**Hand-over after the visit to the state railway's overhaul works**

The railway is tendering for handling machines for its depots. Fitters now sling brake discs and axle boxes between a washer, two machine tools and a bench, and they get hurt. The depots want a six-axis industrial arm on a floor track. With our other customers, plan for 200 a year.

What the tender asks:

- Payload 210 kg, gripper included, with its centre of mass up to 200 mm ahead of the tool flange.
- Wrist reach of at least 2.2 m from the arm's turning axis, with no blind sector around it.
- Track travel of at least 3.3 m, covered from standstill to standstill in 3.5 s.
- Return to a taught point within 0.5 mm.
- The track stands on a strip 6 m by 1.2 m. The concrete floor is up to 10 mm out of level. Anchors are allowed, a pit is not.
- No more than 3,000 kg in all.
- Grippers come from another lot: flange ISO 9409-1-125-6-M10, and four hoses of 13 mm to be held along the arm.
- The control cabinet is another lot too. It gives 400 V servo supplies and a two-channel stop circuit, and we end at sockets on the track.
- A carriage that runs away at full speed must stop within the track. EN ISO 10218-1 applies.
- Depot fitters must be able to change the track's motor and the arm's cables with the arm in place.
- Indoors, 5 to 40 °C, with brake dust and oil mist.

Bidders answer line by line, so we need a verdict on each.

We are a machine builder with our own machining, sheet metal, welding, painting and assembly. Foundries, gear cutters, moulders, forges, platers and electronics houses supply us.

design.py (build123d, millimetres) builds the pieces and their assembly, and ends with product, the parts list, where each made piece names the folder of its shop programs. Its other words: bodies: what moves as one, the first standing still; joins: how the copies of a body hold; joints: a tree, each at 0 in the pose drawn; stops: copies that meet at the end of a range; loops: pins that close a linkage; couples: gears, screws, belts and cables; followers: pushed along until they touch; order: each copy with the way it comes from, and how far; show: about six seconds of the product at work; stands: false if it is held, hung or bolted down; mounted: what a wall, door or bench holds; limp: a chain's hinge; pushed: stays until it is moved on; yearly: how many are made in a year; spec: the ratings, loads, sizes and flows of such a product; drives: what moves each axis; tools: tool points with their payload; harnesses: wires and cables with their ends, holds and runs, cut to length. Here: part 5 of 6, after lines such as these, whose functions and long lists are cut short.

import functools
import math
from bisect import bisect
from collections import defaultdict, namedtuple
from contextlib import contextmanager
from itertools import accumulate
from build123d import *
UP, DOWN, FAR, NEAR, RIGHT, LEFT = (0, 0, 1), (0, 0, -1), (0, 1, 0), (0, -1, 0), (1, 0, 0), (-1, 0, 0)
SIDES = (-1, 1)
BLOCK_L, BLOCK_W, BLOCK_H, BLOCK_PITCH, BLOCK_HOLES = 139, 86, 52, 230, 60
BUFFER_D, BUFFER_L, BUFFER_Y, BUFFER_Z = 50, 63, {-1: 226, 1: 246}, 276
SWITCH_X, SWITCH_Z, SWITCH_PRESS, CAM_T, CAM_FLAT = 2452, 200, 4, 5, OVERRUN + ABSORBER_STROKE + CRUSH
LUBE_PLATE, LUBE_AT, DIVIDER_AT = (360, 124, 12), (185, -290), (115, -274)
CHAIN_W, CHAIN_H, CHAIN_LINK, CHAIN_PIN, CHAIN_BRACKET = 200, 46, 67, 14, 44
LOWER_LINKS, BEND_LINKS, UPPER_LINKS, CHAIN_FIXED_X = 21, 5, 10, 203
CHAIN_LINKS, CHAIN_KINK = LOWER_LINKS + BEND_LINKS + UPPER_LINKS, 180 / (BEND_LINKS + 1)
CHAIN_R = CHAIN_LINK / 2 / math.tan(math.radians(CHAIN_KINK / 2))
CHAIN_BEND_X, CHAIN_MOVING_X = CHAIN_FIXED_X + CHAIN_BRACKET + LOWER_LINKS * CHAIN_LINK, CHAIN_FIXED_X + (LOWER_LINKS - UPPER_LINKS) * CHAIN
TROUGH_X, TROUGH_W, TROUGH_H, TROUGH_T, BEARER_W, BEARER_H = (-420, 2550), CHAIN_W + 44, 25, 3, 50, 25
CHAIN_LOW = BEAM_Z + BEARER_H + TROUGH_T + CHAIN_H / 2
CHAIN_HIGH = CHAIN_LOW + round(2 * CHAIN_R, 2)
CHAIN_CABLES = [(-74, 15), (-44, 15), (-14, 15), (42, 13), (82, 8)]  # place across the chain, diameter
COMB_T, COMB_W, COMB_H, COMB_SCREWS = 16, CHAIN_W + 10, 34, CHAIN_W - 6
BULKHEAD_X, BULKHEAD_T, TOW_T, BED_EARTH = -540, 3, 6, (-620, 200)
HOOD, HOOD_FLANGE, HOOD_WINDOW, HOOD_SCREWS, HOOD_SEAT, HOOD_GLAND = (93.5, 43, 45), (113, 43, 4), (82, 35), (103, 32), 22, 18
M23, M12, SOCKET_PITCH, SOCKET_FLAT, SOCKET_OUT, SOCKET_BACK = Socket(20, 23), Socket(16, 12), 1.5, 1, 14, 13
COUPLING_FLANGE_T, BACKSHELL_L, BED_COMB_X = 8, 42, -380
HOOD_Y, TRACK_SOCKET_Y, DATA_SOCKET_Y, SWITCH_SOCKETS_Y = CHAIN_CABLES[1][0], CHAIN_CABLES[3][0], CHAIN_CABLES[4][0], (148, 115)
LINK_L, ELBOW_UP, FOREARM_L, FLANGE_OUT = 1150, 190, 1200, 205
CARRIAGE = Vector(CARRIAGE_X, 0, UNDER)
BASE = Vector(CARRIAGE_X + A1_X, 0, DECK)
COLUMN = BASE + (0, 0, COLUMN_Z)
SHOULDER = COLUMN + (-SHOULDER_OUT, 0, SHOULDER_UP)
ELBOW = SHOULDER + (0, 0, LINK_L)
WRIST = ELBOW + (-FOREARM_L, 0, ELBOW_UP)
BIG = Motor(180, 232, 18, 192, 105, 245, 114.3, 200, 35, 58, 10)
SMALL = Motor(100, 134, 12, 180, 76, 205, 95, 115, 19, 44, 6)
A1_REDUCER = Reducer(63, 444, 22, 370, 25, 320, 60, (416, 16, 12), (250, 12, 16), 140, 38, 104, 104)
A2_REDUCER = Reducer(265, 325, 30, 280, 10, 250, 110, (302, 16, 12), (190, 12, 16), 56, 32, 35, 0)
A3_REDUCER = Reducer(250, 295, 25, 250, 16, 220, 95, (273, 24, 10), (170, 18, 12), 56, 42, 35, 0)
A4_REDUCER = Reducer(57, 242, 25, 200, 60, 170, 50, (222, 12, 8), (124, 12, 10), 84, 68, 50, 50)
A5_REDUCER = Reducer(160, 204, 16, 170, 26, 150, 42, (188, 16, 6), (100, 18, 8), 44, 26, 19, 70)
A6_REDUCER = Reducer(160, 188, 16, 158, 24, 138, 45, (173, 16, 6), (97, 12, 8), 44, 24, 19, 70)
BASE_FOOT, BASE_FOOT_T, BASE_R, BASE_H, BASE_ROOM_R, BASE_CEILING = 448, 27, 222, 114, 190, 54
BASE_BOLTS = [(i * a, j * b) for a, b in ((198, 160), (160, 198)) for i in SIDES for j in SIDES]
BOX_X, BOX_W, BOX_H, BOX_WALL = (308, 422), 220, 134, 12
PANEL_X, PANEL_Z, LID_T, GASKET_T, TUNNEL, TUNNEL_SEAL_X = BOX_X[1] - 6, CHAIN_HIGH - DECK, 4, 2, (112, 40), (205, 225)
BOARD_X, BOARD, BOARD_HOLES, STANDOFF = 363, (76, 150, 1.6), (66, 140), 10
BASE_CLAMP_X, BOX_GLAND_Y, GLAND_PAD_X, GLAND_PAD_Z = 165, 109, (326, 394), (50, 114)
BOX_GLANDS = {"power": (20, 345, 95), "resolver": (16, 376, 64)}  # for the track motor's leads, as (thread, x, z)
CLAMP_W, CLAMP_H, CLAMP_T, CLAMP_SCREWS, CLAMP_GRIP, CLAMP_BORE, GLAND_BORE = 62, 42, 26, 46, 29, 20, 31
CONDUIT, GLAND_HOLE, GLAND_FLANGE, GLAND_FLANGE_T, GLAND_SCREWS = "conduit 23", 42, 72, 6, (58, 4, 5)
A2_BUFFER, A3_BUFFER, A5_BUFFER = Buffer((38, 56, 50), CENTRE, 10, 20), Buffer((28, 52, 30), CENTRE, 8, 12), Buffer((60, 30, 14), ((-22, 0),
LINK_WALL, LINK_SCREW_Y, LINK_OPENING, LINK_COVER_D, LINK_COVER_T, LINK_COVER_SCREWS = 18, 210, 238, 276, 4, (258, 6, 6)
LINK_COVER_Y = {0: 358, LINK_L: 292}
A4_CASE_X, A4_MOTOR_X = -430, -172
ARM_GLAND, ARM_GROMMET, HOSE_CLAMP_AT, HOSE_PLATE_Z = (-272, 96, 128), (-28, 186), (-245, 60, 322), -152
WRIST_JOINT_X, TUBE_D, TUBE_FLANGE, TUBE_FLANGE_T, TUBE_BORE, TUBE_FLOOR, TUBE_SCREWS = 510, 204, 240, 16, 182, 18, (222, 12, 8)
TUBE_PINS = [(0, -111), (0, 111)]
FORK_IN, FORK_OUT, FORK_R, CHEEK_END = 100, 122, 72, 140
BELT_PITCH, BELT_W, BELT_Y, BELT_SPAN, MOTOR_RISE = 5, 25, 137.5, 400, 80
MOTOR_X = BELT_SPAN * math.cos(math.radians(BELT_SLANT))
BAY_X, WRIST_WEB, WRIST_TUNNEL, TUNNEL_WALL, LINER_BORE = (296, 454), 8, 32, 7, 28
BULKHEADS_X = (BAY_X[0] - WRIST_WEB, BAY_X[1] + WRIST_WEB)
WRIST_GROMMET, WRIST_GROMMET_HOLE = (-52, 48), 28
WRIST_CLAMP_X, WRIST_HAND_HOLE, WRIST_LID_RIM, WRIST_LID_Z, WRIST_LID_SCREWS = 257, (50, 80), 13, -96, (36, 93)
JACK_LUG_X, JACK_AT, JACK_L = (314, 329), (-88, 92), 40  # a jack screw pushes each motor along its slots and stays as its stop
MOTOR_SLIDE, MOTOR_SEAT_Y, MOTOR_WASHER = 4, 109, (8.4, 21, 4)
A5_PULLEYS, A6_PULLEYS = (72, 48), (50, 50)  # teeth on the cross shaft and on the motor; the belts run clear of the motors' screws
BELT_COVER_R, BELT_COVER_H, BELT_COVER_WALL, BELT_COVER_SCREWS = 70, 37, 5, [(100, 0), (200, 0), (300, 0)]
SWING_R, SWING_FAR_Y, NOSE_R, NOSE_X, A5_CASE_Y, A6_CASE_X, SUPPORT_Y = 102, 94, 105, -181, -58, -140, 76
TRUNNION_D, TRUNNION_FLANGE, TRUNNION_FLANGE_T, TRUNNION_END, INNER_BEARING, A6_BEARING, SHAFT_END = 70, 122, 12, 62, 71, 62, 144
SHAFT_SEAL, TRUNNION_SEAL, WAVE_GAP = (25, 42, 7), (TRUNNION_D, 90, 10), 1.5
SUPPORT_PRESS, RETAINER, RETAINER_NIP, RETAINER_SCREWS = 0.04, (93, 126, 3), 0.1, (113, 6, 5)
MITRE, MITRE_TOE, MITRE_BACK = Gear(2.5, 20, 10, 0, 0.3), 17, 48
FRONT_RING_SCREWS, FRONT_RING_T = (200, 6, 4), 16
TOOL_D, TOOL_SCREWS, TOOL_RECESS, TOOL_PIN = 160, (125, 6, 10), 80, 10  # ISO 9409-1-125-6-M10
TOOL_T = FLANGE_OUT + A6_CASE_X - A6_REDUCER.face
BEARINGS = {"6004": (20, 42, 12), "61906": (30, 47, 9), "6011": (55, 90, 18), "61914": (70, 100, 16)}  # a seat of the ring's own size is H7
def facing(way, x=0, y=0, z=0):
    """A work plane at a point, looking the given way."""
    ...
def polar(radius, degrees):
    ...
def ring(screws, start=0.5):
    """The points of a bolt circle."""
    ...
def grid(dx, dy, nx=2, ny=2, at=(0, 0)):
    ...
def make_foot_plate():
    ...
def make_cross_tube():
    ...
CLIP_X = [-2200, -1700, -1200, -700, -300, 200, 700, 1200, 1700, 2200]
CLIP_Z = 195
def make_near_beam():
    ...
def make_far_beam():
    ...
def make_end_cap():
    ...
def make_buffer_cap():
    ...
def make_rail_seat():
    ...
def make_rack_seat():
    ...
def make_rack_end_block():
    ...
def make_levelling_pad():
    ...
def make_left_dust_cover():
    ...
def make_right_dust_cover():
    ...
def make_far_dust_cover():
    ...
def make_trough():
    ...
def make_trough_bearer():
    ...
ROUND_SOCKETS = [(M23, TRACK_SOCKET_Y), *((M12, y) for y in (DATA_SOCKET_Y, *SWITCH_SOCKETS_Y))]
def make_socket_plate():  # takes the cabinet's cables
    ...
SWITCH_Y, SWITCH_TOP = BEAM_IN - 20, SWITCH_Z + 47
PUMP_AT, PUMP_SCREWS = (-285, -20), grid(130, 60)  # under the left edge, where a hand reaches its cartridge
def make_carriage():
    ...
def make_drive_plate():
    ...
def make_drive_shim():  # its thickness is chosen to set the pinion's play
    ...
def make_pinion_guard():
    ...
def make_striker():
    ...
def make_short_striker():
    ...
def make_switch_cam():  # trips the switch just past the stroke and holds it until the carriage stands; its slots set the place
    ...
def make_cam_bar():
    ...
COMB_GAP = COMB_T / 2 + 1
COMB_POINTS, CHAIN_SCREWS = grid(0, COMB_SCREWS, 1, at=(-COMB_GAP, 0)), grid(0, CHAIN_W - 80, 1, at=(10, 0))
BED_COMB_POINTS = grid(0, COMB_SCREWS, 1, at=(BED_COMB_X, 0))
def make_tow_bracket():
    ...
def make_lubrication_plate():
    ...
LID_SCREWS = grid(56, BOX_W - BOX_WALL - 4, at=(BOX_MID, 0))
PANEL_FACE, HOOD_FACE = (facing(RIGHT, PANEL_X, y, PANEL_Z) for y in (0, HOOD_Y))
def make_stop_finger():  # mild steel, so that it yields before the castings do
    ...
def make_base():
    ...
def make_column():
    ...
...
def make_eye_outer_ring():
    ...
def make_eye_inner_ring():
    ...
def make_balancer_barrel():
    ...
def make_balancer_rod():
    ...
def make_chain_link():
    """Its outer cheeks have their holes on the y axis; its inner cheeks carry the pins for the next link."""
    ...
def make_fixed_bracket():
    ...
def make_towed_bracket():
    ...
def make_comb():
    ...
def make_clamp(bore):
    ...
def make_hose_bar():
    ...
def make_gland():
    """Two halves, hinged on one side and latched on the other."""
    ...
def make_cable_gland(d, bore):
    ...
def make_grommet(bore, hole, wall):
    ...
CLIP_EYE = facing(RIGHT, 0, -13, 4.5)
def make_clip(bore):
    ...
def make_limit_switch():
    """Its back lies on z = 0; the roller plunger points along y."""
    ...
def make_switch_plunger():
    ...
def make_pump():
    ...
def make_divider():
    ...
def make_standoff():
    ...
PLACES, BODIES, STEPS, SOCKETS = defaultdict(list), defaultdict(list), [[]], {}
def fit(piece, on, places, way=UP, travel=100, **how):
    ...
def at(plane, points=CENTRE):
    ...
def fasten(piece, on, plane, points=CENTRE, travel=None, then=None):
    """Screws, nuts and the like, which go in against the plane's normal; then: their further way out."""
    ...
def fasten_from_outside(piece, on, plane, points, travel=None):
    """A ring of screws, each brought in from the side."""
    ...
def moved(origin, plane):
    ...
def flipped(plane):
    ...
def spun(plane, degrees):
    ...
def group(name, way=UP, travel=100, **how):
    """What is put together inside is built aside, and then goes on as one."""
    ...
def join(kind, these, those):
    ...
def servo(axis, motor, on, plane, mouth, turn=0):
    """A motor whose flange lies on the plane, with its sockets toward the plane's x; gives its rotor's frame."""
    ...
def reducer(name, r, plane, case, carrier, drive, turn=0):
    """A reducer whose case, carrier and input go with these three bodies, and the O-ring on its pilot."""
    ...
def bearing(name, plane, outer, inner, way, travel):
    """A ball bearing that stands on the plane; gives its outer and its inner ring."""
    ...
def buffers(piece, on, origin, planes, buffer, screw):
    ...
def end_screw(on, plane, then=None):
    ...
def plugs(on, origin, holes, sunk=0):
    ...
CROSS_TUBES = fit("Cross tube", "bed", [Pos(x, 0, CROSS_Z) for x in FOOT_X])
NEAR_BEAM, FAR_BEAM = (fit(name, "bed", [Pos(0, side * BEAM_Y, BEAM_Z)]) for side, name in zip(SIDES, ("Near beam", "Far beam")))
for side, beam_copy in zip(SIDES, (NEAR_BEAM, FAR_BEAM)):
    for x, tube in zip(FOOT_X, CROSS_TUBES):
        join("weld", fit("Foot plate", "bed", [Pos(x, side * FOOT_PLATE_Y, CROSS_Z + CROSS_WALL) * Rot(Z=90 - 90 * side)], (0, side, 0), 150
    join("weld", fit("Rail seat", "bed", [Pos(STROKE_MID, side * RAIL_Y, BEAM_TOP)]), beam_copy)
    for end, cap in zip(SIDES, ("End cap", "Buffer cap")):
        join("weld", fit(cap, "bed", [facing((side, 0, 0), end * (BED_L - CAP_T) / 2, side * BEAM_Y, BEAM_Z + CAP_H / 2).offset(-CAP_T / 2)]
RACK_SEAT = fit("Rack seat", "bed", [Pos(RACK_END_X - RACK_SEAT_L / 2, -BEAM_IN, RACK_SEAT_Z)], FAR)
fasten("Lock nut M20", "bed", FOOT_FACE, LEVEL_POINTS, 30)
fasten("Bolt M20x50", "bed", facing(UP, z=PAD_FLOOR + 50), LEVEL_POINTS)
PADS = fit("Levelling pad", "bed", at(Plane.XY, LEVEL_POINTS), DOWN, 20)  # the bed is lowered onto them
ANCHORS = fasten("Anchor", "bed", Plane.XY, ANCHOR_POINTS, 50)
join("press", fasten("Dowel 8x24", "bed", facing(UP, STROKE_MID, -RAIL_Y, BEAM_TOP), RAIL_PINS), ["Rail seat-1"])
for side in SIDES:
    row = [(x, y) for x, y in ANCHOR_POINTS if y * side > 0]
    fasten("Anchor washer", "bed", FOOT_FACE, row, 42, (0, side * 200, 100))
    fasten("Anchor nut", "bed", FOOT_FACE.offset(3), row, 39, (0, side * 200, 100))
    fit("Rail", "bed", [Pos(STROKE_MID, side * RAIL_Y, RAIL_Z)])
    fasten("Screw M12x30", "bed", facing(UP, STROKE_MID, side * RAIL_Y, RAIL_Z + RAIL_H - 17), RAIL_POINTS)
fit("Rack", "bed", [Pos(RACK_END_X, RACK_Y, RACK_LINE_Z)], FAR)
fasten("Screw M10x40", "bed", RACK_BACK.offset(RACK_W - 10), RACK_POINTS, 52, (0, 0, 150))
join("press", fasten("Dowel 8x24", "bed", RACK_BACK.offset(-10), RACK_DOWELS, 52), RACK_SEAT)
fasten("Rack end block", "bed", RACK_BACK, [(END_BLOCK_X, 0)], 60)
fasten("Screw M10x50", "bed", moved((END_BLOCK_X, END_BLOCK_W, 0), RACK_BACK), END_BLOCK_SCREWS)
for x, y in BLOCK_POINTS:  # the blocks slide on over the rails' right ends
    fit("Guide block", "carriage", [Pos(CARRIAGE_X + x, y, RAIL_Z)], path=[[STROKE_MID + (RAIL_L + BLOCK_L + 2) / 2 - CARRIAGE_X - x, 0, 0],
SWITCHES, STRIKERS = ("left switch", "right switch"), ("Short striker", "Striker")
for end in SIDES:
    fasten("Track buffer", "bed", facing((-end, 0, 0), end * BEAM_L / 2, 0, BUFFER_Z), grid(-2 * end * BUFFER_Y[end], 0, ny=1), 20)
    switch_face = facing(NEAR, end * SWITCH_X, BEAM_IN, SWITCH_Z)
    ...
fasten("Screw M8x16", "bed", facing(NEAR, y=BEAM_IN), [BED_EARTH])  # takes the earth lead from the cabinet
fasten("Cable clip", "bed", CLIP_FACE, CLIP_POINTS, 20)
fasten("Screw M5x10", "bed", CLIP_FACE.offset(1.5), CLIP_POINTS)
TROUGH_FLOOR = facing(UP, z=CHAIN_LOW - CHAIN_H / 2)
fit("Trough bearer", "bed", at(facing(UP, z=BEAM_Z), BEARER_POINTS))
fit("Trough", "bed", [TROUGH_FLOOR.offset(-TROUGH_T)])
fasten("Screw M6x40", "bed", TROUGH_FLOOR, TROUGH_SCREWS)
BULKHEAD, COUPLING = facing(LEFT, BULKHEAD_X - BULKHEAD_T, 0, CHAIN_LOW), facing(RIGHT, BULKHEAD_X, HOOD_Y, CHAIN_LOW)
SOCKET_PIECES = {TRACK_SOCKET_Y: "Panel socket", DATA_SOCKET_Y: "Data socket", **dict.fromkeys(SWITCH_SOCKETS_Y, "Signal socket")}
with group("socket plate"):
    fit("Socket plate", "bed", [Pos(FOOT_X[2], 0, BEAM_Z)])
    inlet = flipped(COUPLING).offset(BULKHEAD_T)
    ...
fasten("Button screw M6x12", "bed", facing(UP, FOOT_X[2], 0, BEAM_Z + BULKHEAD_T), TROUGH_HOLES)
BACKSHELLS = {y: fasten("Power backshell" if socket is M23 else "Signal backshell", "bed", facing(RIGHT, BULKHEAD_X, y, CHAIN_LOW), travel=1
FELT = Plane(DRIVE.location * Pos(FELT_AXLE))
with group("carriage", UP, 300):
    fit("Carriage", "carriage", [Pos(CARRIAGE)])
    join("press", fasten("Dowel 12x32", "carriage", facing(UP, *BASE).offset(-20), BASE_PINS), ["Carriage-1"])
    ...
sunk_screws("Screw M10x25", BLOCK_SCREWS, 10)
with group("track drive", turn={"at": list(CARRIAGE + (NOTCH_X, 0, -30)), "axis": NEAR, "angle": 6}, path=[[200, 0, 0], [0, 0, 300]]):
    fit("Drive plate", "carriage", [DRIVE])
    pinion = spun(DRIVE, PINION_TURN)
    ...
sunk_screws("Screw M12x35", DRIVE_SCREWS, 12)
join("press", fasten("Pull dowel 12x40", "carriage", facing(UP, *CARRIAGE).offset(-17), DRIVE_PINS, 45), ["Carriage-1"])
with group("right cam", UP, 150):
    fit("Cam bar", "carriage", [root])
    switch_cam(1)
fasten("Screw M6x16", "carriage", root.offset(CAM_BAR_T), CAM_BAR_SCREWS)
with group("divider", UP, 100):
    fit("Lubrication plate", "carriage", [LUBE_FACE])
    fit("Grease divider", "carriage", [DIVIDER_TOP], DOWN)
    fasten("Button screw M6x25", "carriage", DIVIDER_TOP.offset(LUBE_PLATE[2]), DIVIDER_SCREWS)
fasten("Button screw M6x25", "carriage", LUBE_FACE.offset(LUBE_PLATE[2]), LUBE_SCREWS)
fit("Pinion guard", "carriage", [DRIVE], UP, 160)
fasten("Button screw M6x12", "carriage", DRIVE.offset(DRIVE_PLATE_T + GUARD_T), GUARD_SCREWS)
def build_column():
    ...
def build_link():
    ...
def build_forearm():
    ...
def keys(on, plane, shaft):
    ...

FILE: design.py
def build_swing():
    swing = fit("Swing body", "swing", [Pos(WRIST)])
    plugs("swing", WRIST, SWING_HOLDING)
    plugs("swing", WRIST, SWING_PORTS, 10)
    axis = spun(facing(LEFT, *WRIST), 180 + 180 / MITRE.teeth)
    with group("A6 shaft", LEFT, 160):
        shaft = fit("A6 shaft", "A6 shaft", [axis])
        outer, inner = bearing("6004", axis.offset(A6_BEARING), "swing", "A6 shaft", LEFT, 80)
        fit("Shim 20x28", "A6 shaft", [axis.offset(A6_BEARING + BEARINGS["6004"][2])], LEFT, 70)
        fit("Spacer", "A6 shaft", [axis], LEFT, 70)
        fit("Shim 19x26", "A6 shaft", [axis.offset(MITRE_BACK)], RIGHT, 30)
        keys("A6 shaft", axis, A6_SHAFT)
    join("press", inner, shaft)
    join("press", outer, swing)
    fit("Mitre gear", "A6 shaft", [axis], path=[[30, 0, 0], [0, -150, 0]])
    end_screw("A6 shaft", flipped(axis.offset(SHAFT_START - 0.5)), (0, -150, 0))
    joint = moved(WRIST, A6_CASE)
    reducer("A6", A6_REDUCER, joint, "swing", "flange", "A6 shaft", 180 + 180 / MITRE.teeth)
    fasten("Screw M6x30", "swing", joint.offset(A6_REDUCER.thick), ring(A6_REDUCER.case_screws))
    join("press", fasten("Sealing cap", "flange", joint.offset(A6_REDUCER.face - 10), travel=20), ["A6 reducer carrier-1"])
    fasten("Tool flange", "flange", joint.offset(A6_REDUCER.face), travel=40)
    fasten("Screw M8x25", "flange", joint.offset(A6_REDUCER.face + TOOL_T - 9), ring(A6_REDUCER.out_screws))
    nose = moved(WRIST, NOSE)
    with group("front ring", LEFT, 50):
        front = fit("Front ring", "swing", [nose])
        join("press", fasten("Flange seal", "swing", flipped(nose.offset(12)), travel=20), front)
    fasten("Screw M4x25", "swing", nose.offset(FRONT_RING_T), ring(FRONT_RING_SCREWS))
    join("press", fit("Trunnion seal", "swing", [flipped(moved(WRIST, cheek(1, SUPPORT_Y - 1)))], FAR, 40), swing)
    outer, _ = bearing("61914", moved(WRIST, cheek(1, SUPPORT_Y)), "swing", "forearm", FAR, 30)
    join("press", outer, swing)
    bearing_face = moved(WRIST, RETAINER_SEAT).offset(RETAINER_NIP)
    fasten("Bearing retainer", "swing", bearing_face, travel=20)
    fasten("Button screw M5x12", "swing", bearing_face.offset(RETAINER[2]), ring(RETAINER_SCREWS))
    joint = moved(WRIST, A5_CASE)
    reducer("A5", A5_REDUCER, joint, "swing", "forearm", "A5 cross shaft")
    fasten("Screw M6x30", "swing", joint.offset(A5_REDUCER.thick), ring(A5_REDUCER.case_screws))
    fit("O-ring 69.5x2.5", "forearm", [joint.offset(HOLLOW_RING_Z)], in_place="opened")


def build_wrist():
    housing = fit("Wrist housing", "forearm", [Pos(WRIST)])
    join("press", fasten("Dowel 8x24", "forearm", moved(WRIST, facing(RIGHT, WRIST_JOINT_X - 11)), TUBE_PINS), housing)
    join("snap", fit("Tunnel liner", "forearm", [moved(WRIST, facing(LEFT, BULKHEADS_X[1]))], RIGHT, 240), housing)
    buffers("A5 buffer", "forearm", WRIST, A5_STOPS, A5_BUFFER, "Screw M5x16")
    with group("swing body", LEFT, 220):
        build_swing()
    for side, axis in zip(SIDES, ("A5", "A6")):
        on, middle = f"{axis} cross shaft", moved(WRIST, cheek(side, 0))
        out, turning = middle.z_dir, CROSS_FRAMES[side]
        with group(f"{axis} trunnion", out, 130):
            shaft = fit("A5 shaft" if side < 0 else "Cross shaft", on, [turning])
            join("press", bearing("6004", middle.offset(INNER_BEARING), "forearm", on, out, 100)[1], shaft)
            fit("Bearing spacer", on, [turning], out)
            trunnion = fit("Trunnion", "forearm", [middle], out)
            fit("Wave washer", "forearm", [middle.offset(SPRING_SEAT)], out, 50)
            join("press", bearing("6004", middle.offset(OUTER_BEARING), "forearm", on, out, 50)[1], shaft)
            join("press", fit("Shaft seal", "forearm", [flipped(middle.offset(TRUNNION_END + SHAFT_SEAL[2] + 0.5))], -out, 60), trunnion)
            if side > 0:
                fit("Shim 19x26", on, [turning.offset(MITRE_BACK)], -out, 30)
            keys(on, turning, A5_SHAFT if side < 0 else CROSS_SHAFT)
            if side > 0:
                fit("Mitre gear", on, [turning], -out, 40)
                end_screw(on, flipped(turning.offset(SHAFT_START - 0.5)))
        fasten("Screw M8x30" if side < 0 else "Screw M8x14", "forearm", middle.offset(FORK_OUT - 8), TRUNNION_SCREWS)


def build_wrist_drives():
    """Clamp, grommets, lid, motors and belts, which go on once the harness lies in the wrist. The motors are plugged from outside, in their bays."""
    shelf, lid_seat = moved(WRIST, WRIST_SHELF), moved(WRIST, WRIST_LID)
    fasten("Wrist harness clamp", "forearm", shelf, travel=130)
    fasten("Screw M6x40", "forearm", shelf.offset(CLAMP_GRIP), grid(0, CLAMP_SCREWS, 1), 140)
    for side, plane in BAY_GROMMETS.items():
        join("snap", fasten("Wrist grommet", "forearm", moved(WRIST, plane), travel=15, then=(0, 0, -side * 120)), ["Wrist housing-1"])
    fasten("Wrist lid gasket", "forearm", lid_seat, travel=30)
    fasten("Wrist lid", "forearm", lid_seat.offset(GASKET_T), travel=30)
    fasten("Screw M5x16", "forearm", lid_seat.offset(GASKET_T + LID_T), grid(*WRIST_LID_SCREWS))
    for side, axis in zip(SIDES, ("A5", "A6")):
        middle, lug = moved(WRIST, cheek(side, 0)), moved(WRIST, JACKS[side])
        flange = Plane(WRIST + (MOTOR_X, side * FORK_IN, -side * MOTOR_RISE), x_dir=LEFT, z_dir=middle.z_dir)
        fasten("Nut M6", "forearm", lug, travel=10)
        fasten("Set screw M6x40", "forearm", lug.offset(JACK_L + JACK_LUG_X[0] - MOTOR_X + SMALL.frame / 2))
        rotor = servo(axis, SMALL, "forearm", flange, middle.z_dir).offset(-FORK_IN)
        washers = flange.offset(MOTOR_SEAT_Y - FORK_IN)
        fasten("Washer 8x21", "forearm", washers, ring((SMALL.pcd, 4)))
        fasten("Screw M8x25", "forearm", washers.offset(MOTOR_WASHER[2]), ring((SMALL.pcd, 4)))
        for piece, turns_with, plane in ((f"{axis} pulley", f"{axis} cross shaft", CROSS_FRAMES[side]), (f"{axis} motor pulley", f"{axis} rotor", rotor)):
            fit(piece, turns_with, [plane], middle.z_dir, 50)
            end_screw(turns_with, plane.offset(SHAFT_END + 0.5))
        fit(f"{axis} belt", "forearm", [middle.offset(BELT_Y)], in_place="wound")  # it slides on together with its pulleys
        fit("Belt cover", "forearm", [middle.offset(FORK_OUT)], middle.z_dir, 50)
        fasten("Screw M6x40", "forearm", middle.offset(FORK_OUT + BELT_COVER_H - 7), BELT_COVER_SCREWS)


def conduit_gland(on, plane, screw):
    """It is closed round the conduit, and slid home."""
    fasten("Gland", on, plane, travel=30)
    fasten(screw, on, plane.offset(GLAND_FLANGE_T), ring(GLAND_SCREWS))


CROSS_FRAMES = {-1: moved(WRIST, cheek(-1, 0)), 1: spun(facing(FAR, *WRIST), 180)}
PANEL, HOOD_PANEL = moved(BASE, PANEL_FACE), moved(BASE, HOOD_FACE)
with group("arm", UP, 300):
    build_column()
    build_link()
    with group("forearm", NEAR, 300):
        build_forearm()
    fasten("Screw M12x40", "link", facing(FAR, *ELBOW).offset(LINK_SCREW_Y), ring(A3_REDUCER.out_screws))
    with group("wrist", LEFT, 100):
        build_wrist()
    wrist_flange = moved(WRIST, facing(RIGHT, WRIST_JOINT_X + TUBE_FLANGE_T))
    fasten_from_outside("Washer M8", "forearm", wrist_flange, ring(TUBE_SCREWS), 5)
    fasten_from_outside("Screw M8x35", "forearm", wrist_flange.offset(1.6), ring(TUBE_SCREWS))
    for use, (_, x, z) in BOX_GLANDS.items():
        fasten(f"{use.capitalize()} gland", "carriage", moved(BASE, facing(FAR, x, BOX_GLAND_Y, z)), travel=30)
    box_floor = moved(BASE, facing(UP, BOARD_X, 0, BOX_WALL))
    fasten("Standoff", "carriage", box_floor, grid(*BOARD_HOLES), 20)
    fit("Resolver board", "carriage", [box_floor.offset(STANDOFF)], UP, 125)
    fasten("Screw M3x6", "carriage", box_floor.offset(STANDOFF + BOARD[2]), grid(*BOARD_HOLES))
    BASE_SOCKETS = {y: fasten(SOCKET_PIECES[y], "carriage", PANEL, [(y, 0)], 20)[0] for _, y in ROUND_SOCKETS[:2]}
    ARM_SOCKET, = fasten("Motor socket", "carriage", HOOD_PANEL, travel=30)
    fasten("Screw M4x10", "carriage", HOOD_PANEL.offset(HOOD_FLANGE[2]), grid(*HOOD_SCREWS))
    build_wrist_drives()
    conduit_gland("arm", moved(ELBOW, facing(FAR, *ARM_GLAND)), "Screw M5x16")
    for z, y in LINK_COVER_Y.items():
        cover_seat = moved(SHOULDER, facing(FAR, 0, y, z))
        for half in (cover_seat, spun(cover_seat, 180)):
            fasten("Link cover", "link", half, travel=5, then=half.y_dir * 150)
        fasten("Button screw M6x12", "link", cover_seat.offset(LINK_COVER_T), ring(LINK_COVER_SCREWS))
        conduit_gland("link", cover_seat.offset(LINK_COVER_T), "Screw M5x10")
fasten_from_outside("Bolt M24x50", "carriage", moved(BASE, facing(UP, z=BASE_FOOT_T)), BASE_BOLTS, 54)
fasten("Blanking plug", "link", moved(SHOULDER, LINK_HOIST_FACE), travel=20)
fasten("Blanking plug", "arm", moved(ELBOW, ARM_HOIST_FACE), travel=20)
BOX_TOP = moved(BASE, facing(UP, z=BOX_H))
fit("Lid gasket", "carriage", [BOX_TOP], UP, 30)
fit("Box lid", "carriage", [BOX_TOP.offset(GASKET_T)], UP, 30)
fasten("Screw M5x16", "carriage", BOX_TOP.offset(GASKET_T + LID_T), LID_SCREWS)
join("snap", fasten("Motor plug", "carriage", HOOD_PANEL.offset(HOOD_SEAT), travel=20, then=(0, 0, 60)), [ARM_SOCKET])  # the socket's levers latch it

# The energy chain, with a comb that grips its cables at each end, and a third behind the bed's sockets
CHAIN_BODIES = [f"chain link {k + 1}" for k in range(CHAIN_LINKS)]


def chain_pins(angles):
    """The place of each link, and last that of the towed pin."""
    start = Pos(CHAIN_FIXED_X + CHAIN_BRACKET, 0, CHAIN_LOW)
    return list(accumulate([*angles[1:], 0], lambda place, angle: place * Pos(X=CHAIN_LINK) * Rot(Y=-angle), initial=start))


def kinks(rolled=0):
    """The angle at each link's hinge when the bend has rolled on by so many links; the upper run slopes to the towed pin."""
    angles = [CHAIN_KINK * max(min(k - LOWER_LINKS - rolled + 1, LOWER_LINKS + BEND_LINKS + rolled + 1 - k, 1), 0) for k in range(CHAIN_LINKS)]
    last = LOWER_LINKS + BEND_LINKS + math.ceil(rolled)
    rise = chain_pins(angles)[-1].position.Z - CHAIN_LOW - 2 * CHAIN_R
    angles[last] += round(math.degrees(rise / CHAIN_LINK / (CHAIN_LINKS - last)), 4)
    return angles


with group("energy chain", path=[[0, 0, 5], [900, 0, 0], [0, 0, 300]]):
    fit("Fixed chain bracket", "bed", [Pos(CHAIN_FIXED_X, 0, CHAIN_LOW)])
    for name, place in zip(CHAIN_BODIES, chain_pins(kinks())):
        fit("Chain link", name, [place], in_place="opened")
    fit("Towed chain bracket", "carriage", [Pos(CHAIN_MOVING_X, 0, CHAIN_HIGH)], in_place="opened")
for on, x, z in (("carriage", CHAIN_MOVING_X, CHAIN_HIGH), ("bed", CHAIN_FIXED_X, CHAIN_LOW)):
    floor = facing(UP, x, 0, z - CHAIN_H / 2)
    fasten("Screw M5x16" if on == "bed" else "Screw M5x10", on, floor.offset(4), CHAIN_SCREWS, then=(-400, 0, 100) if on == "bed" else None)
    fit("Cable comb", on, at(floor, [(-COMB_GAP, 0)]), path=[[0, 0, 5], [-400, 0, 0], [0, 0, 100]] if on == "bed" else [[0, 0, 100]])
    fasten("Screw M5x45" if on == "bed" else "Screw M5x40", on, floor.offset(COMB_H), COMB_POINTS, then=(-400, 0, 0) if on == "bed" else None)
fasten("Lock nut M5", "bed", flipped(floor.offset(-TROUGH_T)), CHAIN_SCREWS + COMB_POINTS, 15)
fasten("Cable comb", "bed", TROUGH_FLOOR, [(BED_COMB_X, 0)], 100)
fasten("Screw M5x45", "bed", TROUGH_FLOOR.offset(COMB_H), BED_COMB_POINTS)
fasten("Lock nut M5", "bed", flipped(TROUGH_FLOOR.offset(-TROUGH_T)), BED_COMB_POINTS, 15)


# ---------------------------------------------------------------- Wiring
# The cabinet, with the mains fuses and the drives' current limits, is left out: its cables end at the sockets on the bed, and its earth lead at the far beam.
# Motor phases: 400 V from one servo drive each; 19 A (48 A peak) on the track and A1 to A3, 7 A (18 A peak) on A4 to A6; each with its earth core.
# Brakes: 24 V, 1 A each, from the cabinet's safety outputs, insulated like the phases beside them; they close without current.
# The heavy-duty connector carries A1 + A4, A2 + A5 and A3 + A6, one module and one chain cable each, and its frame earths the base. The M23 socket carries the track.
# One B-coded M12 socket carries 24 V, 0.5 A and RS-485 to the resolver board, which reads all seven resolvers and keeps their turn counts.
# Two A-coded ones carry two break contacts from each limit switch. They lie in the two-channel stop circuit with the stop button, which cuts drives and brakes.
# In the arm, the wires lie loose wherever they twist, and each resolver has three thin pairs whose screens end on the board. They bear 900 degrees a metre; A1 asks 700 and A4 600.
# From its last breakout on, each resolver lead has a jacket of adhesive-lined shrink tube, which the glands of its plug and of the box seal and grip.
# The link arm carries no motor, so it has an earth lead of its own from the heavy-duty connector's frame.
# Every clamp, gland, grommet and cover on the arm harness is split, so that it is drawn in and renewed with its motor plugs on.

POWER_GROUPS = [("A1", "A4"), ("A2", "A5"), ("A3", "A6"), ("track",)]
WRIST_AXES = ("A4", "A5", "A6")
CORE_COLOURS = ("brown", "blue", "white", "black", "grey", "pink")
POWER_PINS = (1, 2, 6, 3, 4, 5)  # of U, V, W, earth, brake and its 0 V: the standard insert's leading earth contact has the third place
DATA_PINS = (1, 3, 2, 4)  # of 24 V, 0 V and the bus's A and B


def power_cores(axis):
    """(net, mm2, colour, amps) of one motor."""
    size, amps = (0.75, 7) if axis in WRIST_AXES else (4, 19)
    phases = [(f"{phase}_{axis}", size, colour, amps) for phase, colour in zip("UVW", ("brown", "black", "grey"))]
    return [*phases, ("PE", size, "green-yellow", 0), (f"BRAKE_{axis}", 0.5, "red", 1), (f"BRAKE_0V_{axis}", 0.5, "blue", 1)]


def socket_cores(k):
    """What one of the five chain cables carries."""
    if k == 4:
        return [(net, 0.5, colour, 0.5) for net, colour in zip(DATA_NETS, CORE_COLOURS)]
    return [core for axis in POWER_GROUPS[k] for core in power_cores(axis)]


def socket_pins(k):
    """The pins of those cores."""
    return {3: POWER_PINS, 4: DATA_PINS}.get(k, range(1, 13))


def lead_end(on, by, point, out, **more):
    return {"on": on, "by": by, "at": list(point), "out": list(out), **more}


def hold(point, along, by=None):
    return {"at": list(point), "along": list(along), **({"by": by} if by else {})}


def run(*via, **more):
    return {"via": [list(item) if isinstance(item, (Vector, tuple)) else item for item in via], **more}


def motor_plug(axis, use):
    on, point, out = SOCKETS[axis, use]
    in_bay = {"after": on} if axis in ("A5", "A6") else {}
    return lead_end(on, f"{'M17' if axis in WRIST_AXES else 'M23'} {6 if use == 'power' else 9}", point, out, keyed=f"{use} insert, labelled {axis}", **in_bay)


def connector(k, on, point, out, **more):
    """An end of the kind that chain cable k has."""
    by, amps, size = ("heavy-duty 12", 40, 6) if k < 3 else ("M23 6", 28, 4) if k == 3 else ("M12 4", 4, 0.75)
    return lead_end(on, by, point, out, amps=amps, mm2=size, keyed="coded insert", **more)


def bed_socket(k, y):
    return connector(k, "Socket plate-1", (BULKHEAD_X + BACKSHELL_L, y, CHAIN_LOW), RIGHT, drawn=BACKSHELLS[y], fitted_in_place=True)


def base_socket(k):
    y = CHAIN_CABLES[k][0]
    return connector(k, "Base-1", PANEL.origin + (-SOCKET_BACK, y, 0), LEFT, drawn=BASE_SOCKETS.get(y, ARM_SOCKET), fitted_in_place=True)


def power_wires(k):
    cores = [(axis, pin, core) for axis in POWER_GROUPS[k] for pin, core in zip(POWER_PINS, power_cores(axis))]
    return [[net, f"socket {k + 1}.{start}", f"{axis} power.{pin}", f"{size} mm2 flex PTFE 600 V {colour}", amps] for start, (axis, pin, (net, size, colour, amps)) in zip(socket_pins(k), cores)]


def resolver_cables(ref):
    return [{"kind": "3x0.08 screened robot cable, twisted pair and drain", "d": 2.2, "from": ref, "to": f"{axis} resolver",
             "cores": [[net, str(9 * j + pin), str(pin), colour, 0.05] for pin, (net, colour) in enumerate(zip(pair, ("white", ("brown", "blue", "pink")[k], "grey")), 3 * k + 1)]}
            for j, axis in enumerate(RESOLVER_PLUGS[ref]) for k, pair in enumerate(resolver_pairs(axis))]


def board_plug(ref):
    return {"board": "Resolver board-1", "ref": ref, "fitted_in_place": True, "keyed": f"labelled {ref}"}


def clamped(piece, number):
    """The hold in the bore of a clamp block."""
    foot = Plane(PLACES[piece][number - 1])
    return hold(foot.offset(CLAMP_H / 2).origin, foot.x_dir, f"{piece}-{number}")


def in_clip(copy):
    piece, number = copy.split("-")
    eye = Plane(PLACES[piece][int(number) - 1] * CLIP_EYE.location)
    return hold(eye.origin, eye.z_dir, copy)


def in_gland(number):
    foot = Plane(PLACES["Gland"][number - 1])
    return hold(foot.offset(8).origin, foot.z_dir, f"Gland-{number}")


def in_bay_grommet(side):
    return hold(WRIST + BAY_GROMMETS[side].offset(-WRIST_WEB / 2).origin, RIGHT, f"Wrist grommet-{1 + (side > 0)}")


def in_box_gland(use):
    _, x, z = BOX_GLANDS[use]
    return {"gland": hold(BASE + (x, BOX_GLAND_Y + 13, z), FAR, f"{use.capitalize()} gland-1")}


ARM_PLUGS = ("J1", "J2", "J3")
ARM_HARNESS = {
    "name": "Arm", "after": ARM_SOCKET,
    "ends": {**{f"socket {k + 1}": base_socket(k) for k in range(3)}, **{ref: board_plug(ref) for ref in ARM_PLUGS},
             **{f"A{k} {use}": motor_plug(f"A{k}", use) for k in range(1, 7) for use in ("power", "resolver")},
             "frame earth": lead_end(ARM_SOCKET, "ferrule", HOOD_PANEL.origin + (-SOCKET_BACK, 15, 12), LEFT),
             "link earth": lead_end("Link arm-1", "ring M6", SHOULDER + LINK_EARTH_FACE.origin, (0, *polar(1, -30)), row=FAR)},
    "holds": {"box": hold(BASE + (290, -10, 52), LEFT), "base": clamped("Harness clamp", 1), "deck": clamped("Harness clamp", 2), "column": hold(COLUMN + (-105, 0, 122), LEFT),
              "window": hold(COLUMN + (-132, 62, 122), FAR), "outrigger": clamped("Link harness clamp", 1), "hub": in_gland(2), "head": in_gland(3), "elbow": in_gland(1),
              "housing": hold(ELBOW + (-268, 36, 134), NEAR), "rear": hold(ELBOW + (A4_MOTOR_X - 5.5, *ARM_GROMMET), RIGHT, "Arm grommet-1"), "motor": clamped("Motor lead clamp", 1), "wrist": clamped("Wrist harness clamp", 1),
              "link": hold(SHOULDER + (0, 272, 130), UP), **{axis: in_bay_grommet(side) for side, axis in zip(SIDES, ("A5", "A6"))}},
    "runs": [
        *[run(end, length, "box") for end, length in zip(("socket 1", "socket 2", "socket 3", *ARM_PLUGS), (165, 150, 145, 125, 115, 125))],
        run("box", 135, BASE + (230, 0, 33), "base"),
        run("base", 465, BASE + (50, 0, 30), BASE + (-10, 0, 100), COLUMN + (15, 0, 60), COLUMN + (-20, 0, 118), "deck"),
        run("deck", 23, "column"),
        run("column", 150, COLUMN + (-168, -22, 180), "A2 power", cover="sleeve"), run("column", 120, COLUMN + (-134, 2, 180), "A2 resolver", cover="shrink"),
        run("column", 85, COLUMN + (-140, 28, 122), "window"),
        run("window", 315, COLUMN + (-90, 98, 128), COLUMN + (-30, 112, 158), COLUMN + (50, 135, 182), "motor", cover="sleeve"),
        run("motor", 320, COLUMN + (236, 110, 290), "A1 power", cover="sleeve"), run("motor", 255, COLUMN + (222, 100, 270), "A1 resolver", cover="shrink"),
        run("window", 250, "outrigger", cover=CONDUIT),
        run("outrigger", 590, SHOULDER + (0, 575, -102), "hub", cover=CONDUIT),
        run("frame earth", 140, "box"),
        run("hub", 195, SHOULDER + (0, 296, 30), "link", cover="sleeve"), run("link", 90, "link earth"),
        run("link", 1100, SHOULDER + (0, 230, 570), SHOULDER + (0, 190, 880), SHOULDER + (0, 225, 1000), ELBOW + (0, 238, -60), "head", cover="sleeve"),
        run("head", 1050, ELBOW + (-70, 620, 70), ELBOW + (-270, 480, 150), "elbow", cover=CONDUIT),
        run("elbow", 70, "housing"),
        run("housing", 136, ELBOW + (-235, -22, 172), "rear"),
        run("rear", 136, "A3 power", cover="sleeve"), run("rear", 161, ELBOW + (-112, -62, 140), "A3 resolver", cover="shrink"),
        run("rear", 128, "A4 power", cover="sleeve"), run("rear", 122, "A4 resolver", cover="shrink"),
        run("housing", 795, ELBOW + (-262, -40, 160), ELBOW + (-335, 0, ELBOW_UP), WRIST + (720, 0, 0), WRIST + (MOTOR_X, 0, 0), "wrist", cover="braid"),
        *[item for side, axis in zip(SIDES, ("A5", "A6")) for item in (
            run("wrist", 165, WRIST + (212, side * 26, -side * 22), axis, cover="sleeve"),
            run(axis, 78, f"{axis} power", cover="sleeve"), run(axis, 78, f"{axis} resolver", cover="shrink"))],
    ],
    "wires": [wire for k in range(3) for wire in power_wires(k)] + [["PE", "frame earth.1", "link earth.1", "4 mm2 flex PTFE 600 V green-yellow", 0]],
    "cables": [cable for ref in ARM_PLUGS for cable in resolver_cables(ref)],
}

BOX_HARNESSES = [
    {"name": "Track motor", "after": "@arm", "ends": {"socket 4": base_socket(3), "track power": motor_plug("track", "power")}, "holds": in_box_gland("power"),
     "runs": [run("socket 4", 115, "gland", 108, "track power", cover="shrink")], "wires": power_wires(3)},
    {"name": "Track resolver", "after": "Resolver board-1", "ends": {"J4": board_plug("J4"), "track resolver": {**motor_plug("track", "resolver"), "after": "@arm"}}, "holds": in_box_gland("resolver"),
     "runs": [run("J4", 90, "gland", 118, "track resolver", cover="shrink")], "cables": resolver_cables("J4")},
    {"name": "Board supply", "after": ARM_SOCKET, "ends": {"socket 5": base_socket(4), "J5": board_plug("J5")}, "runs": [run("socket 5", 110, "J5", cover="twisted")],
     "wires": [[net, f"socket 5.{DATA_PINS[pin - 1]}", f"J5.{pin}", f"0.34 mm2 flex {colour}", 0.5] for pin, (net, colour) in enumerate(zip(DATA_NETS, CORE_COLOURS), 1)]},
]

def chain_harness(k, from_bed, to_base):
    y, d = CHAIN_CABLES[k]
    cores, gland = socket_cores(k), Vector(HOOD[2] + HOOD_GLAND, y - HOOD_Y, 0)
    combs = [(x - COMB_GAP, y, z) for x, z in ((CHAIN_FIXED_X, CHAIN_LOW), (CHAIN_MOVING_X, CHAIN_HIGH))]
    in_chain = round(2 * CHAIN_BEND_X - combs[0][0] - combs[1][0] - COMB_T + math.pi * CHAIN_R)
    if y in BACKSHELLS:
        ends = {"bed": bed_socket(k, y), "base": connector(k, BASE_SOCKETS[y], PANEL.origin + (SOCKET_OUT, y, 0), RIGHT)}
    else:
        ends = {"bed": connector(k, "Socket plate-1", COUPLING.origin + gland, RIGHT, drawn="Motor coupling-1", fitted_in_place=True),
                "base": connector(k, ARM_SOCKET, HOOD_PANEL.offset(HOOD_SEAT).origin + gland, RIGHT, drawn="Motor plug-1", fitted_in_place=True)}
    return {"name": f"Chain cable {k + 1}", "ends": ends,
            "holds": {"inlet": hold((BED_COMB_X, y, CHAIN_LOW), RIGHT, "Cable comb-3"), "fixed": hold(combs[0], RIGHT, "Cable comb-2"), "towed": hold(combs[1], RIGHT, "Cable comb-1")},
            "runs": [run("bed", from_bed, "inlet", combs[0][0] - BED_COMB_X - COMB_T + 8, "fixed"), run("fixed", in_chain, "towed", chain=True), run("towed", to_base, "base")],
            "cables": [{"kind": f"{len(cores)}x{cores[0][1]} screened chain cable", "d": d, "from": "bed", "to": "base",
                        "cores": [[net, str(pin), str(pin), f"{colour} {size} mm2", amps] for pin, (net, size, colour, amps) in zip(socket_pins(k), cores)]}]}


def switch_harness(k, length, *way):
    """The cable of one limit switch; it runs along the clips, and then by this way to its socket."""
    side, z = SIDES[k], CLIP_Z + CLIP_EYE.origin.Y
    clips = {f"clip {n}": in_clip(f"Cable clip-{n}") for n, x in list(enumerate(CLIP_X, 1))[::-side] if (x - BULKHEAD_X) * side > 0}
    along = [item for clip in clips for item in (503, clip)][1:]
    return {"name": SWITCHES[k].capitalize(), "holds": clips,
            "ends": {"switch": lead_end(f"Limit switch-{k + 1}", "lead", (side * (SWITCH_X - 21), SWITCH_Y, z), (-side, 0, 0)),
                     "bed": bed_socket(4, SWITCH_SOCKETS_Y[k])},
            "runs": [run("switch", 230, *along, length, *way, "bed")],
            "cables": [{"kind": "4x0.5 cable", "d": 6, "from": "switch", "to": "bed",
                        "cores": [[f"STOP{k + 1}_{net}", str(pin), str(pin), colour, 0.1] for pin, (net, colour) in enumerate(zip(("A_IN", "A_OUT", "B_IN", "B_OUT"), CORE_COLOURS), 1)]}]}


def grease_line(port, on, point, out, *way):
    """A hose from one port of the divider; its way lists lengths, points on the carriage and clips."""
    outlet = CARRIAGE + (DIVIDER_AT[0] - 30 + 20 * (port % 4), DIVIDER_AT[1] + 40, -9 - 14 * (port // 4))
    return {"name": f"Grease line {port + 1}", "after": on if "block" in on else "Hose clip-7", "holds": {item: in_clip(item) for item in way if isinstance(item, str)},
            "ends": {"divider": lead_end("Grease divider-1", "fitting", outlet, FAR), "point": lead_end(on, "fitting", point, out)},
            "runs": [run("divider", *(CARRIAGE + item if isinstance(item, tuple) else item for item in way), "point")],
            "cables": [{"kind": "PA hose", "d": 4, "from": "divider", "to": "point"}]}


def block_line(port, number, *way):
    middle = PLACES["Guide block"][number - 1].position
    out, reach = (RIGHT, BLOCK_L / 2) if number <= 2 else (NEAR if middle.Y > 0 else FAR, BLOCK_W / 2)  # the left pair is fed at its ends, past the shock absorbers
    return grease_line(port, f"Guide block-{number}", middle + Vector(out) * reach + (0, 0, 41), out, *way)


HARNESSES = [
    ARM_HARNESS, *BOX_HARNESSES, *[chain_harness(k, 97, 40) for k in range(3)], chain_harness(3, 118, 47), chain_harness(4, 120, 71),
    switch_harness(0, 365, (-540, 192, 195), (-440, 176, 214)), switch_harness(1, 225, (-410, 146, 194)),
    block_line(0, 3, 135), block_line(3, 5, 135),
    block_line(4, 1, 210, "Hose clip-1", 170, (-104, -240, -10)),
    block_line(5, 2, 230, "Hose clip-2", 265, "Hose clip-3", 195, (-100, 260, -10)),
    block_line(6, 4, 258, (105, -140, -16), "Hose clip-4", 260),
    block_line(2, 6, 265, (122, -120, -8), "Hose clip-5", 255),
    grease_line(1, "Grease pump-1", CARRIAGE + (PUMP_AT[0], PUMP_AT[1] - 42, -18), NEAR, 275, (60, -140, -10), "Hose clip-7", 235),
    grease_line(7, "Felt axle-1", FELT.from_local_coords(FELT_INLET.origin), DOWN, 190, (165, -165, -20), "Hose clip-6", 146, (322, -145, -26)),  # its slack lets the drive be drawn back until a hand reaches the fitting
]


def made(folder, material, finish):
    return {"folder": folder, "material": material, "finish": finish}


def bought(name, material, finish, grams, holes=(), **more):
    return {"bought": name, "material": material, "finish": finish, "grams": grams, **({"threads": list(holes)} if holes else {}), **more}


def hinge(name, on, moves, point, axis, span=None):
    return {"name": name, "type": "hinge", "on": on, "moves": moves, "at": list(point), "axis": list(axis), **({"range": list(span)} if span else {})}


def geared(follows, drive, ratio, *between, **more):
    return {"follows": follows, "drive": drive, "ratio": ratio, "between": list(between), **more}


def drive(joint, motor, number, rated, peak, speed, **more):
    return {"joint": joint, "by": [f"{motor} motor stator-{number}", f"{motor} motor rotor-{number}"], "rated": rated, "peak": peak, "speed": speed, "brake": True, **more}


def show(stations):
    moves, pose = [], {}
    for (start, before, _), (end, after, seconds) in zip([stations[-1], *stations], stations):
        count = 14 * abs(end - start) or 1
        for k in range(1, count + 1):
            angles, share = kinks(start + (end - start) * k / count), (math.acos(1 - 2 * k / count) - math.acos(1 - 2 * (k - 1) / count)) / math.pi
            last, pose = pose, {"track": round(chain_pins(angles)[-1].position.X - CHAIN_MOVING_X - CHAIN_BRACKET, 3),
                                **{f"A{n}": round(a + (b - a) * k / count, 2) for n, (a, b) in enumerate(zip(before, after), 1)},
                                **{name: now - drawn for name, now, drawn in zip(CHAIN_BODIES, angles, kinks())}}
            moves.append({"move": {name: value for name, value in pose.items() if value != last.get(name)}, "seconds": round(seconds * share, 4), "steady": count > 1})
    return moves


def placed(piece, shape):
    return [place * shape for place in PLACES[piece]]


S355, S235, DC01, IRON, A356, ALU, C45, CRMO = "structural steel S355", "mild steel S235", "steel DC01", "ductile iron", "aluminium A356", "aluminium 6061-T6", "steel C45", "alloy steel 42CrMo4"
NBR, POM = "rubber NBR", "acetal (POM)"
ARM_GREY, BED_GREY, FRAME_GREY, DECK_GREY, DARK, BLACK = "#bebcc2 paint", "#85888a paint", "#4a4a4b paint", "#77757d paint", "#3a3a3c paint", "#1c1b20 paint"
RAILS = "profile rail with ball blocks, size 45, slim low blocks, 75 kN"
GEARBOX = "planetary gearbox 140, 10:1, 400 N m, 600 N m peak, under 3 arcmin, splined shaft"
LARGE = "AC servo motor 180 frame, 400 V, 22 N m at 19 A, 55 N m peak, 70 V per 1000 rpm, 5400 rpm, with 24 V 48 N m brake, shaft seal and resolver, IP65"
LITTLE = "AC servo motor 100 frame, 400 V, 6 N m at 7 A, 15 N m peak, 52 V per 1000 rpm, 7000 rpm, with 24 V 12 N m brake, shaft seal and resolver, IP67"
CHAIN = f"closed energy chain {CHAIN_W} x {CHAIN_H}, pitch {CHAIN_LINK}, bend radius 125, {CHAIN_LINKS} links, with end brackets"
HEAVY_DUTY = "modular heavy-duty connector, size 16B, IP65: three modules of 3 x 40 A and 4 x 10 A at 830 V, one of 12 x 10 A at 250 V, earthed frame"
FELT_UNIT = "felt lubrication pinion, module 4 helical, 17 teeth, with its feed axle"
SWITCH_UNIT = "roller plunger limit switch, opens at 2 of 6 mm, 2 NC, 24 V 3 A, IP67"
BALANCER_UNIT = f"hydropneumatic balancer cylinder, stroke {BALANCER_STROKE}, with two nitrogen accumulators, pulls 22 to 30 kN"
EYE_BEARING = "maintenance-free spherical plain bearing 32 x 52 x 32, ISO 12240-1 series W, hard chrome on PTFE fabric, sealed, 110 kN"
REDUCERS = {"A1": "hollow cycloidal reducer 444, 63:1, 4900 N m", "A2": "cycloidal reducer 325, 265:1, 4900 N m", "A3": "cycloidal reducer 295, 250:1, 4550 N m at 10 rpm, 10300 N m peak",
            "A4": "hollow cycloidal reducer 242, 57:1, 1100 N m", "A5": "cycloidal reducer 204, 160:1, 1000 N m", "A6": "cycloidal reducer 188, 160:1, 780 N m"}

WORK = [(-10, (70, 15, 0, 0, 60, 0), 1.6), (-10, (90, 42, 5, 0, 43, 90), 0.9), (-10, (90, -10, 0, 90, -40, 90), 0.9),
        (6, (-90, -10, 0, -60, 60, -180), 2.4), (6, (-90, 40, -15, 0, 65, -90), 0.9), (0, (0, 0, 0, 0, 0, 0), 1.3)]

if __name__ == "__main__":
    assembly = Compound(children=[
        *placed("Cross tube", make_cross_tube()),  # Cross tube
        *placed("Foot plate", make_foot_plate()),  # Foot plate
        *placed("End cap", make_end_cap()),  # End cap
        *placed("Buffer cap", make_buffer_cap()),  # Buffer cap
        *placed("Near beam", make_near_beam()),  # Near beam
        *placed("Far beam", make_far_beam()),  # Far beam
        *placed("Rail seat", make_rail_seat()),  # Rail seat
        *placed("Rack seat", make_rack_seat()),  # Rack seat
        *placed("Rack end block", make_rack_end_block()),  # Rack end block
        *placed("Levelling pad", make_levelling_pad()),  # Levelling pad
        *placed("Left dust cover", make_left_dust_cover()),  # Left dust cover
        *placed("Right dust cover", make_right_dust_cover()),  # Right dust cover
        *placed("Far dust cover", make_far_dust_cover()),  # Far dust cover
        *placed("Trough", make_trough()),  # Trough
        *placed("Trough bearer", make_trough_bearer()),  # Trough bearer
        *placed("Socket plate", make_socket_plate()),  # Socket plate
        *placed("Carriage", make_carriage()),  # Carriage
        *placed("Drive plate", make_drive_plate()),  # Drive plate
        *placed("Drive shim", make_drive_shim()),  # Drive shim
        *placed("Striker", make_striker()),  # Striker
        *placed("Short striker", make_short_striker()),  # Short striker
        *placed("Switch cam", make_switch_cam()),  # Switch cam
        *placed("Cam bar", make_cam_bar()),  # Cam bar
        *placed("Tow bracket", make_tow_bracket()),  # Tow bracket
        *placed("Pinion guard", make_pinion_guard()),  # Pinion guard
        *placed("Lubrication plate", make_lubrication_plate()),  # Lubrication plate
        *placed("Track pinion", make_track_pinion()),  # Track pinion
        *placed("A1 pinion", make_a1_pinion()),  # A1 pinion
        *placed("A1 wheel", make_a1_wheel()),  # A1 wheel
        *placed("A4 pinion shaft", make_a4_pinion_shaft()),  # A4 pinion shaft
        *placed("A4 wheel", make_a4_wheel()),  # A4 wheel
        *placed("Base", make_base()),  # Base
        *placed("Stop finger", make_stop_finger()),  # Stop finger
        *placed("Column", make_column()),  # Column
        *placed("Link arm", make_link_arm()),  # Link arm
        *placed("Arm housing", make_arm_housing()),  # Arm housing
        *placed("Forearm tube", make_forearm_tube()),  # Forearm tube
        *placed("Wrist housing", make_wrist_housing()),  # Wrist housing
        *placed("Swing body", make_swing_body()),  # Swing body
        *placed("Belt cover", make_belt_cover()),  # Belt cover
        *placed("A1 cable tube", make_a1_cable_tube()),  # A1 cable tube
        *placed("A4 cable tube", make_a4_cable_tube()),  # A4 cable tube
        *placed("Tunnel liner", make_tunnel_liner()),  # Tunnel liner
        *placed("Trunnion", make_trunnion()),  # Trunnion
        *placed("A5 shaft", make_a5_shaft()),  # A5 shaft
        *placed("Cross shaft", make_cross_shaft()),  # Cross shaft
        *placed("A6 shaft", make_a6_shaft()),  # A6 shaft
        *placed("Spacer", make_spacer()),  # Spacer
        *placed("Bearing spacer", make_bearing_spacer()),  # Bearing spacer
        *placed("Bearing retainer", make_bearing_retainer()),  # Bearing retainer
        *placed("Tool flange", make_tool_flange()),  # Tool flange
        *placed("Front ring", make_front_ring()),  # Front ring
        *placed("Box lid", make_box_lid()),  # Box lid
        *placed("Lid gasket", make_lid_gasket()),  # Lid gasket
        *placed("Link cover", make_link_cover()),  # Link cover
        *placed("Wrist lid", make_wrist_lid()),  # Wrist lid
        *placed("Wrist lid gasket", make_wrist_lid_gasket()),  # Wrist lid gasket
        *placed("Clamp plate", make_clamp_plate()),  # Clamp plate
        *placed("Hose plate", make_hose_plate()),  # Hose plate
        *placed("Link hose plate", make_link_hose_plate()),  # Link hose plate
        *placed("Resolver board", make_resolver_board()),  # Resolver board
        *placed("Rail", make_rail()),  # Rail
        *placed("Guide block", make_guide_block()),  # Guide block
        *placed("Rack", make_rack()),  # Rack
        *placed("Gearbox case", make_gearbox_case()),  # Gearbox case
        *placed("Gearbox output", make_gearbox_output()),  # Gearbox output
        *placed("Gearbox input", make_gearbox_input()),  # Gearbox input
        *placed("Large motor housing", make_motor_housing(BIG)),  # Large motor housing
        *placed("Large motor stator", make_motor_stator(BIG)),  # Large motor stator
        *placed("Large motor rotor", make_motor_rotor(BIG)),  # Large motor rotor
        *placed("Large motor brake", make_motor_brake(BIG)),  # Large motor brake
        *placed("Large motor resolver", make_resolver(BIG)),  # Large motor resolver
        *placed("Large motor bearing", make_motor_bearing(BIG)),  # Large motor bearing
        *placed("Large motor socket", make_angled_socket(BIG)),  # Large motor socket
        *placed("Small motor housing", make_motor_housing(SMALL)),  # Small motor housing
        *placed("Small motor stator", make_motor_stator(SMALL)),  # Small motor stator
        *placed("Small motor rotor", make_motor_rotor(SMALL)),  # Small motor rotor
        *placed("Small motor brake", make_motor_brake(SMALL)),  # Small motor brake
        *placed("Small motor resolver", make_resolver(SMALL)),  # Small motor resolver
        *placed("Small motor bearing", make_motor_bearing(SMALL)),  # Small motor bearing
        *placed("Small motor socket", make_angled_socket(SMALL)),  # Small motor socket
        *placed("Wrist motor housing", make_motor_housing(SMALL, screwed=True)),  # Wrist motor housing
        *placed("A1 reducer case", make_reducer_case(A1_REDUCER)),  # A1 reducer case
        *placed("A1 reducer carrier", make_reducer_carrier(A1_REDUCER)),  # A1 reducer carrier
        *placed("A1 reducer input", make_reducer_input(A1_REDUCER)),  # A1 reducer input
        *placed("A1 reducer bearing", make_reducer_bearing(A1_REDUCER)),  # A1 reducer bearing
        *placed("A1 reducer seal", make_reducer_seal(A1_REDUCER)),  # A1 reducer seal
        *placed("A2 reducer case", make_reducer_case(A2_REDUCER)),  # A2 reducer case
        *placed("A2 reducer carrier", make_reducer_carrier(A2_REDUCER)),  # A2 reducer carrier
        *placed("A2 reducer input", make_reducer_input(A2_REDUCER)),  # A2 reducer input
        *placed("A2 reducer bearing", make_reducer_bearing(A2_REDUCER)),  # A2 reducer bearing
        *placed("A2 reducer seal", make_reducer_seal(A2_REDUCER)),  # A2 reducer seal
        *placed("A3 reducer case", make_reducer_case(A3_REDUCER)),  # A3 reducer case
        *placed("A3 reducer carrier", make_reducer_carrier(A3_REDUCER)),  # A3 reducer carrier
        *placed("A3 reducer input", make_reducer_input(A3_REDUCER)),  # A3 reducer input
        *placed("A3 reducer bearing", make_reducer_bearing(A3_REDUCER)),  # A3 reducer bearing
        *placed("A3 reducer seal", make_reducer_seal(A3_REDUCER)),  # A3 reducer seal
        *placed("A4 reducer case", make_reducer_case(A4_REDUCER)),  # A4 reducer case
        *placed("A4 reducer carrier", make_reducer_carrier(A4_REDUCER)),  # A4 reducer carrier
        *placed("A4 reducer input", make_reducer_input(A4_REDUCER)),  # A4 reducer input
        *placed("A4 reducer bearing", make_reducer_bearing(A4_REDUCER)),  # A4 reducer bearing
        *placed("A4 reducer seal", make_reducer_seal(A4_REDUCER)),  # A4 reducer seal
        *placed("A5 reducer case", make_reducer_case(A5_REDUCER)),  # A5 reducer case
        *placed("A5 reducer carrier", make_reducer_carrier(A5_REDUCER)),  # A5 reducer carrier
        *placed("A5 reducer input", make_reducer_input(A5_REDUCER)),  # A5 reducer input
        *placed("A5 reducer bearing", make_reducer_bearing(A5_REDUCER)),  # A5 reducer bearing
        *placed("A5 reducer seal", make_reducer_seal(A5_REDUCER)),  # A5 reducer seal
        *placed("A6 reducer case", make_reducer_case(A6_REDUCER)),  # A6 reducer case
        *placed("A6 reducer carrier", make_reducer_carrier(A6_REDUCER)),  # A6 reducer carrier
        *placed("A6 reducer input", make_reducer_input(A6_REDUCER)),  # A6 reducer input
        *placed("A6 reducer bearing", make_reducer_bearing(A6_REDUCER)),  # A6 reducer bearing
        *placed("A6 reducer seal", make_reducer_seal(A6_REDUCER)),  # A6 reducer seal
        *placed("Bearing 6004 outer ring", make_bearing_ring("6004", outer=True)),  # Bearing 6004 outer ring
        *placed("Bearing 6004 inner ring", make_bearing_ring("6004", outer=False)),  # Bearing 6004 inner ring
        *placed("Bearing 61906 outer ring", make_bearing_ring("61906", outer=True)),  # Bearing 61906 outer ring
        *placed("Bearing 61906 inner ring", make_bearing_ring("61906", outer=False)),  # Bearing 61906 inner ring
        *placed("Bearing 6011 outer ring", make_bearing_ring("6011", outer=True)),  # Bearing 6011 outer ring
        *placed("Bearing 6011 inner ring", make_bearing_ring("6011", outer=False)),  # Bearing 6011 inner ring
        *placed("Bearing 61914 outer ring", make_bearing_ring("61914", outer=True)),  # Bearing 61914 outer ring
        *placed("Bearing 61914 inner ring", make_bearing_ring("61914", outer=False)),  # Bearing 61914 inner ring
        *placed("A5 pulley", make_pulley(A5_PULLEYS[0], FORK_OUT)),  # A5 pulley
        *placed("A5 motor pulley", make_pulley(A5_PULLEYS[1], FORK_IN + 4)),  # A5 motor pulley
        *placed("A5 belt", make_belt(A5_PULLEYS)),  # A5 belt
        *placed("A6 pulley", make_pulley(A6_PULLEYS[0], FORK_OUT)),  # A6 pulley
        *placed("A6 motor pulley", make_pulley(A6_PULLEYS[1], FORK_IN + 4)),  # A6 motor pulley
        *placed("A6 belt", make_belt(A6_PULLEYS)),  # A6 belt
        *placed("Mitre gear", make_mitre_gear()),  # Mitre gear
        *placed("Balancer barrel", make_balancer_barrel()),  # Balancer barrel
        *placed("Balancer rod", make_balancer_rod()),  # Balancer rod
        *placed("Eye bearing outer ring", make_eye_outer_ring()),  # Eye bearing outer ring
        *placed("Eye bearing inner ring", make_eye_inner_ring()),  # Eye bearing inner ring
        *placed("Pivot bolt", make_pivot_bolt()),  # Pivot bolt
        *placed("Finger screw", make_finger_screw()),  # Finger screw
        *placed("Track buffer", make_buffer(BUFFER_D, BUFFER_L, 10, 18)),  # Track buffer
        *placed("Shock absorber", make_shock_absorber()),  # Shock absorber
        *placed("A2 buffer", make_block_buffer(A2_BUFFER)),  # A2 buffer
        *placed("A3 buffer", make_block_buffer(A3_BUFFER)),  # A3 buffer
        *placed("A5 buffer", make_block_buffer(A5_BUFFER)),  # A5 buffer
        *placed("Limit switch", make_limit_switch()),  # Limit switch
        *placed("Switch plunger", make_switch_plunger()),  # Switch plunger
        *placed("Grease pump", make_pump()),  # Grease pump
        *placed("Grease divider", make_divider()),  # Grease divider
        *placed("Felt axle", make_felt_axle()),  # Felt axle
        *placed("Felt pinion", make_felt_pinion()),  # Felt pinion
        *placed("Chain link", make_chain_link()),  # Chain link
        *placed("Fixed chain bracket", make_fixed_bracket()),  # Fixed chain bracket
        *placed("Towed chain bracket", make_towed_bracket()),  # Towed chain bracket
        *placed("Cable comb", make_comb()),  # Cable comb
        *placed("Harness clamp", make_clamp(CLAMP_BORE)),  # Harness clamp
        *placed("Hose bar", make_hose_bar()),  # Hose bar
        *placed("Cable clip", make_clip(6)),  # Cable clip
        *placed("Hose clip", make_clip(4)),  # Hose clip
        *placed("Link harness clamp", make_clamp(GLAND_BORE)),  # Link harness clamp
        *placed("Wrist harness clamp", make_clamp(10)),  # Wrist harness clamp
        *placed("Motor lead clamp", make_clamp(9)),  # Motor lead clamp
        *placed("Gland", make_gland()),  # Gland
        *placed("Power gland", make_cable_gland(20, 9.5)),  # Power gland
        *placed("Resolver gland", make_cable_gland(16, 5.6)),  # Resolver gland
        *placed("Arm grommet", make_grommet(11, 44, 17)),  # Arm grommet
        *placed("Wrist grommet", make_grommet(7, WRIST_GROMMET_HOLE, WRIST_WEB)),  # Wrist grommet
        *placed("Tunnel seal", make_tunnel_seal()),  # Tunnel seal
        *placed("Panel socket", make_panel_socket(M23)),  # Panel socket
        *placed("Power backshell", make_backshell(M23)),  # Power backshell
        *placed("Signal socket", make_panel_socket(M12)),  # Signal socket
        *placed("Data socket", make_panel_socket(M12, (45, 135))),  # Data socket
        *placed("Signal backshell", make_backshell(M12)),  # Signal backshell
        *placed("Motor socket", make_motor_socket()),  # Motor socket
        *placed("Motor plug", make_motor_plug()),  # Motor plug
        *placed("Motor coupling", make_motor_coupling()),  # Motor coupling
        *placed("Standoff", make_standoff()),  # Standoff
        *placed("A1 tube seal", make_seal(100, 120, 12)),  # A1 tube seal
        *placed("Flange seal", make_seal(TOOL_D, 174, 8)),  # Flange seal
        *placed("Shaft seal", make_seal(*SHAFT_SEAL)),  # Shaft seal
        *placed("Trunnion seal", make_seal(*TRUNNION_SEAL)),  # Trunnion seal
        *placed("Key", make_key()),  # Key
        *placed("Washer 6x24", make_ring(6.4, 24, 2)),  # Washer 6x24
        *placed("Washer 8x50", make_ring(8.4, 50, 4)),  # Washer 8x50
        *placed("Washer M8", make_ring(8.4, 16, 1.6)),  # Washer M8
        *placed("Washer M16", make_ring(17, 30, 3)),  # Washer M16
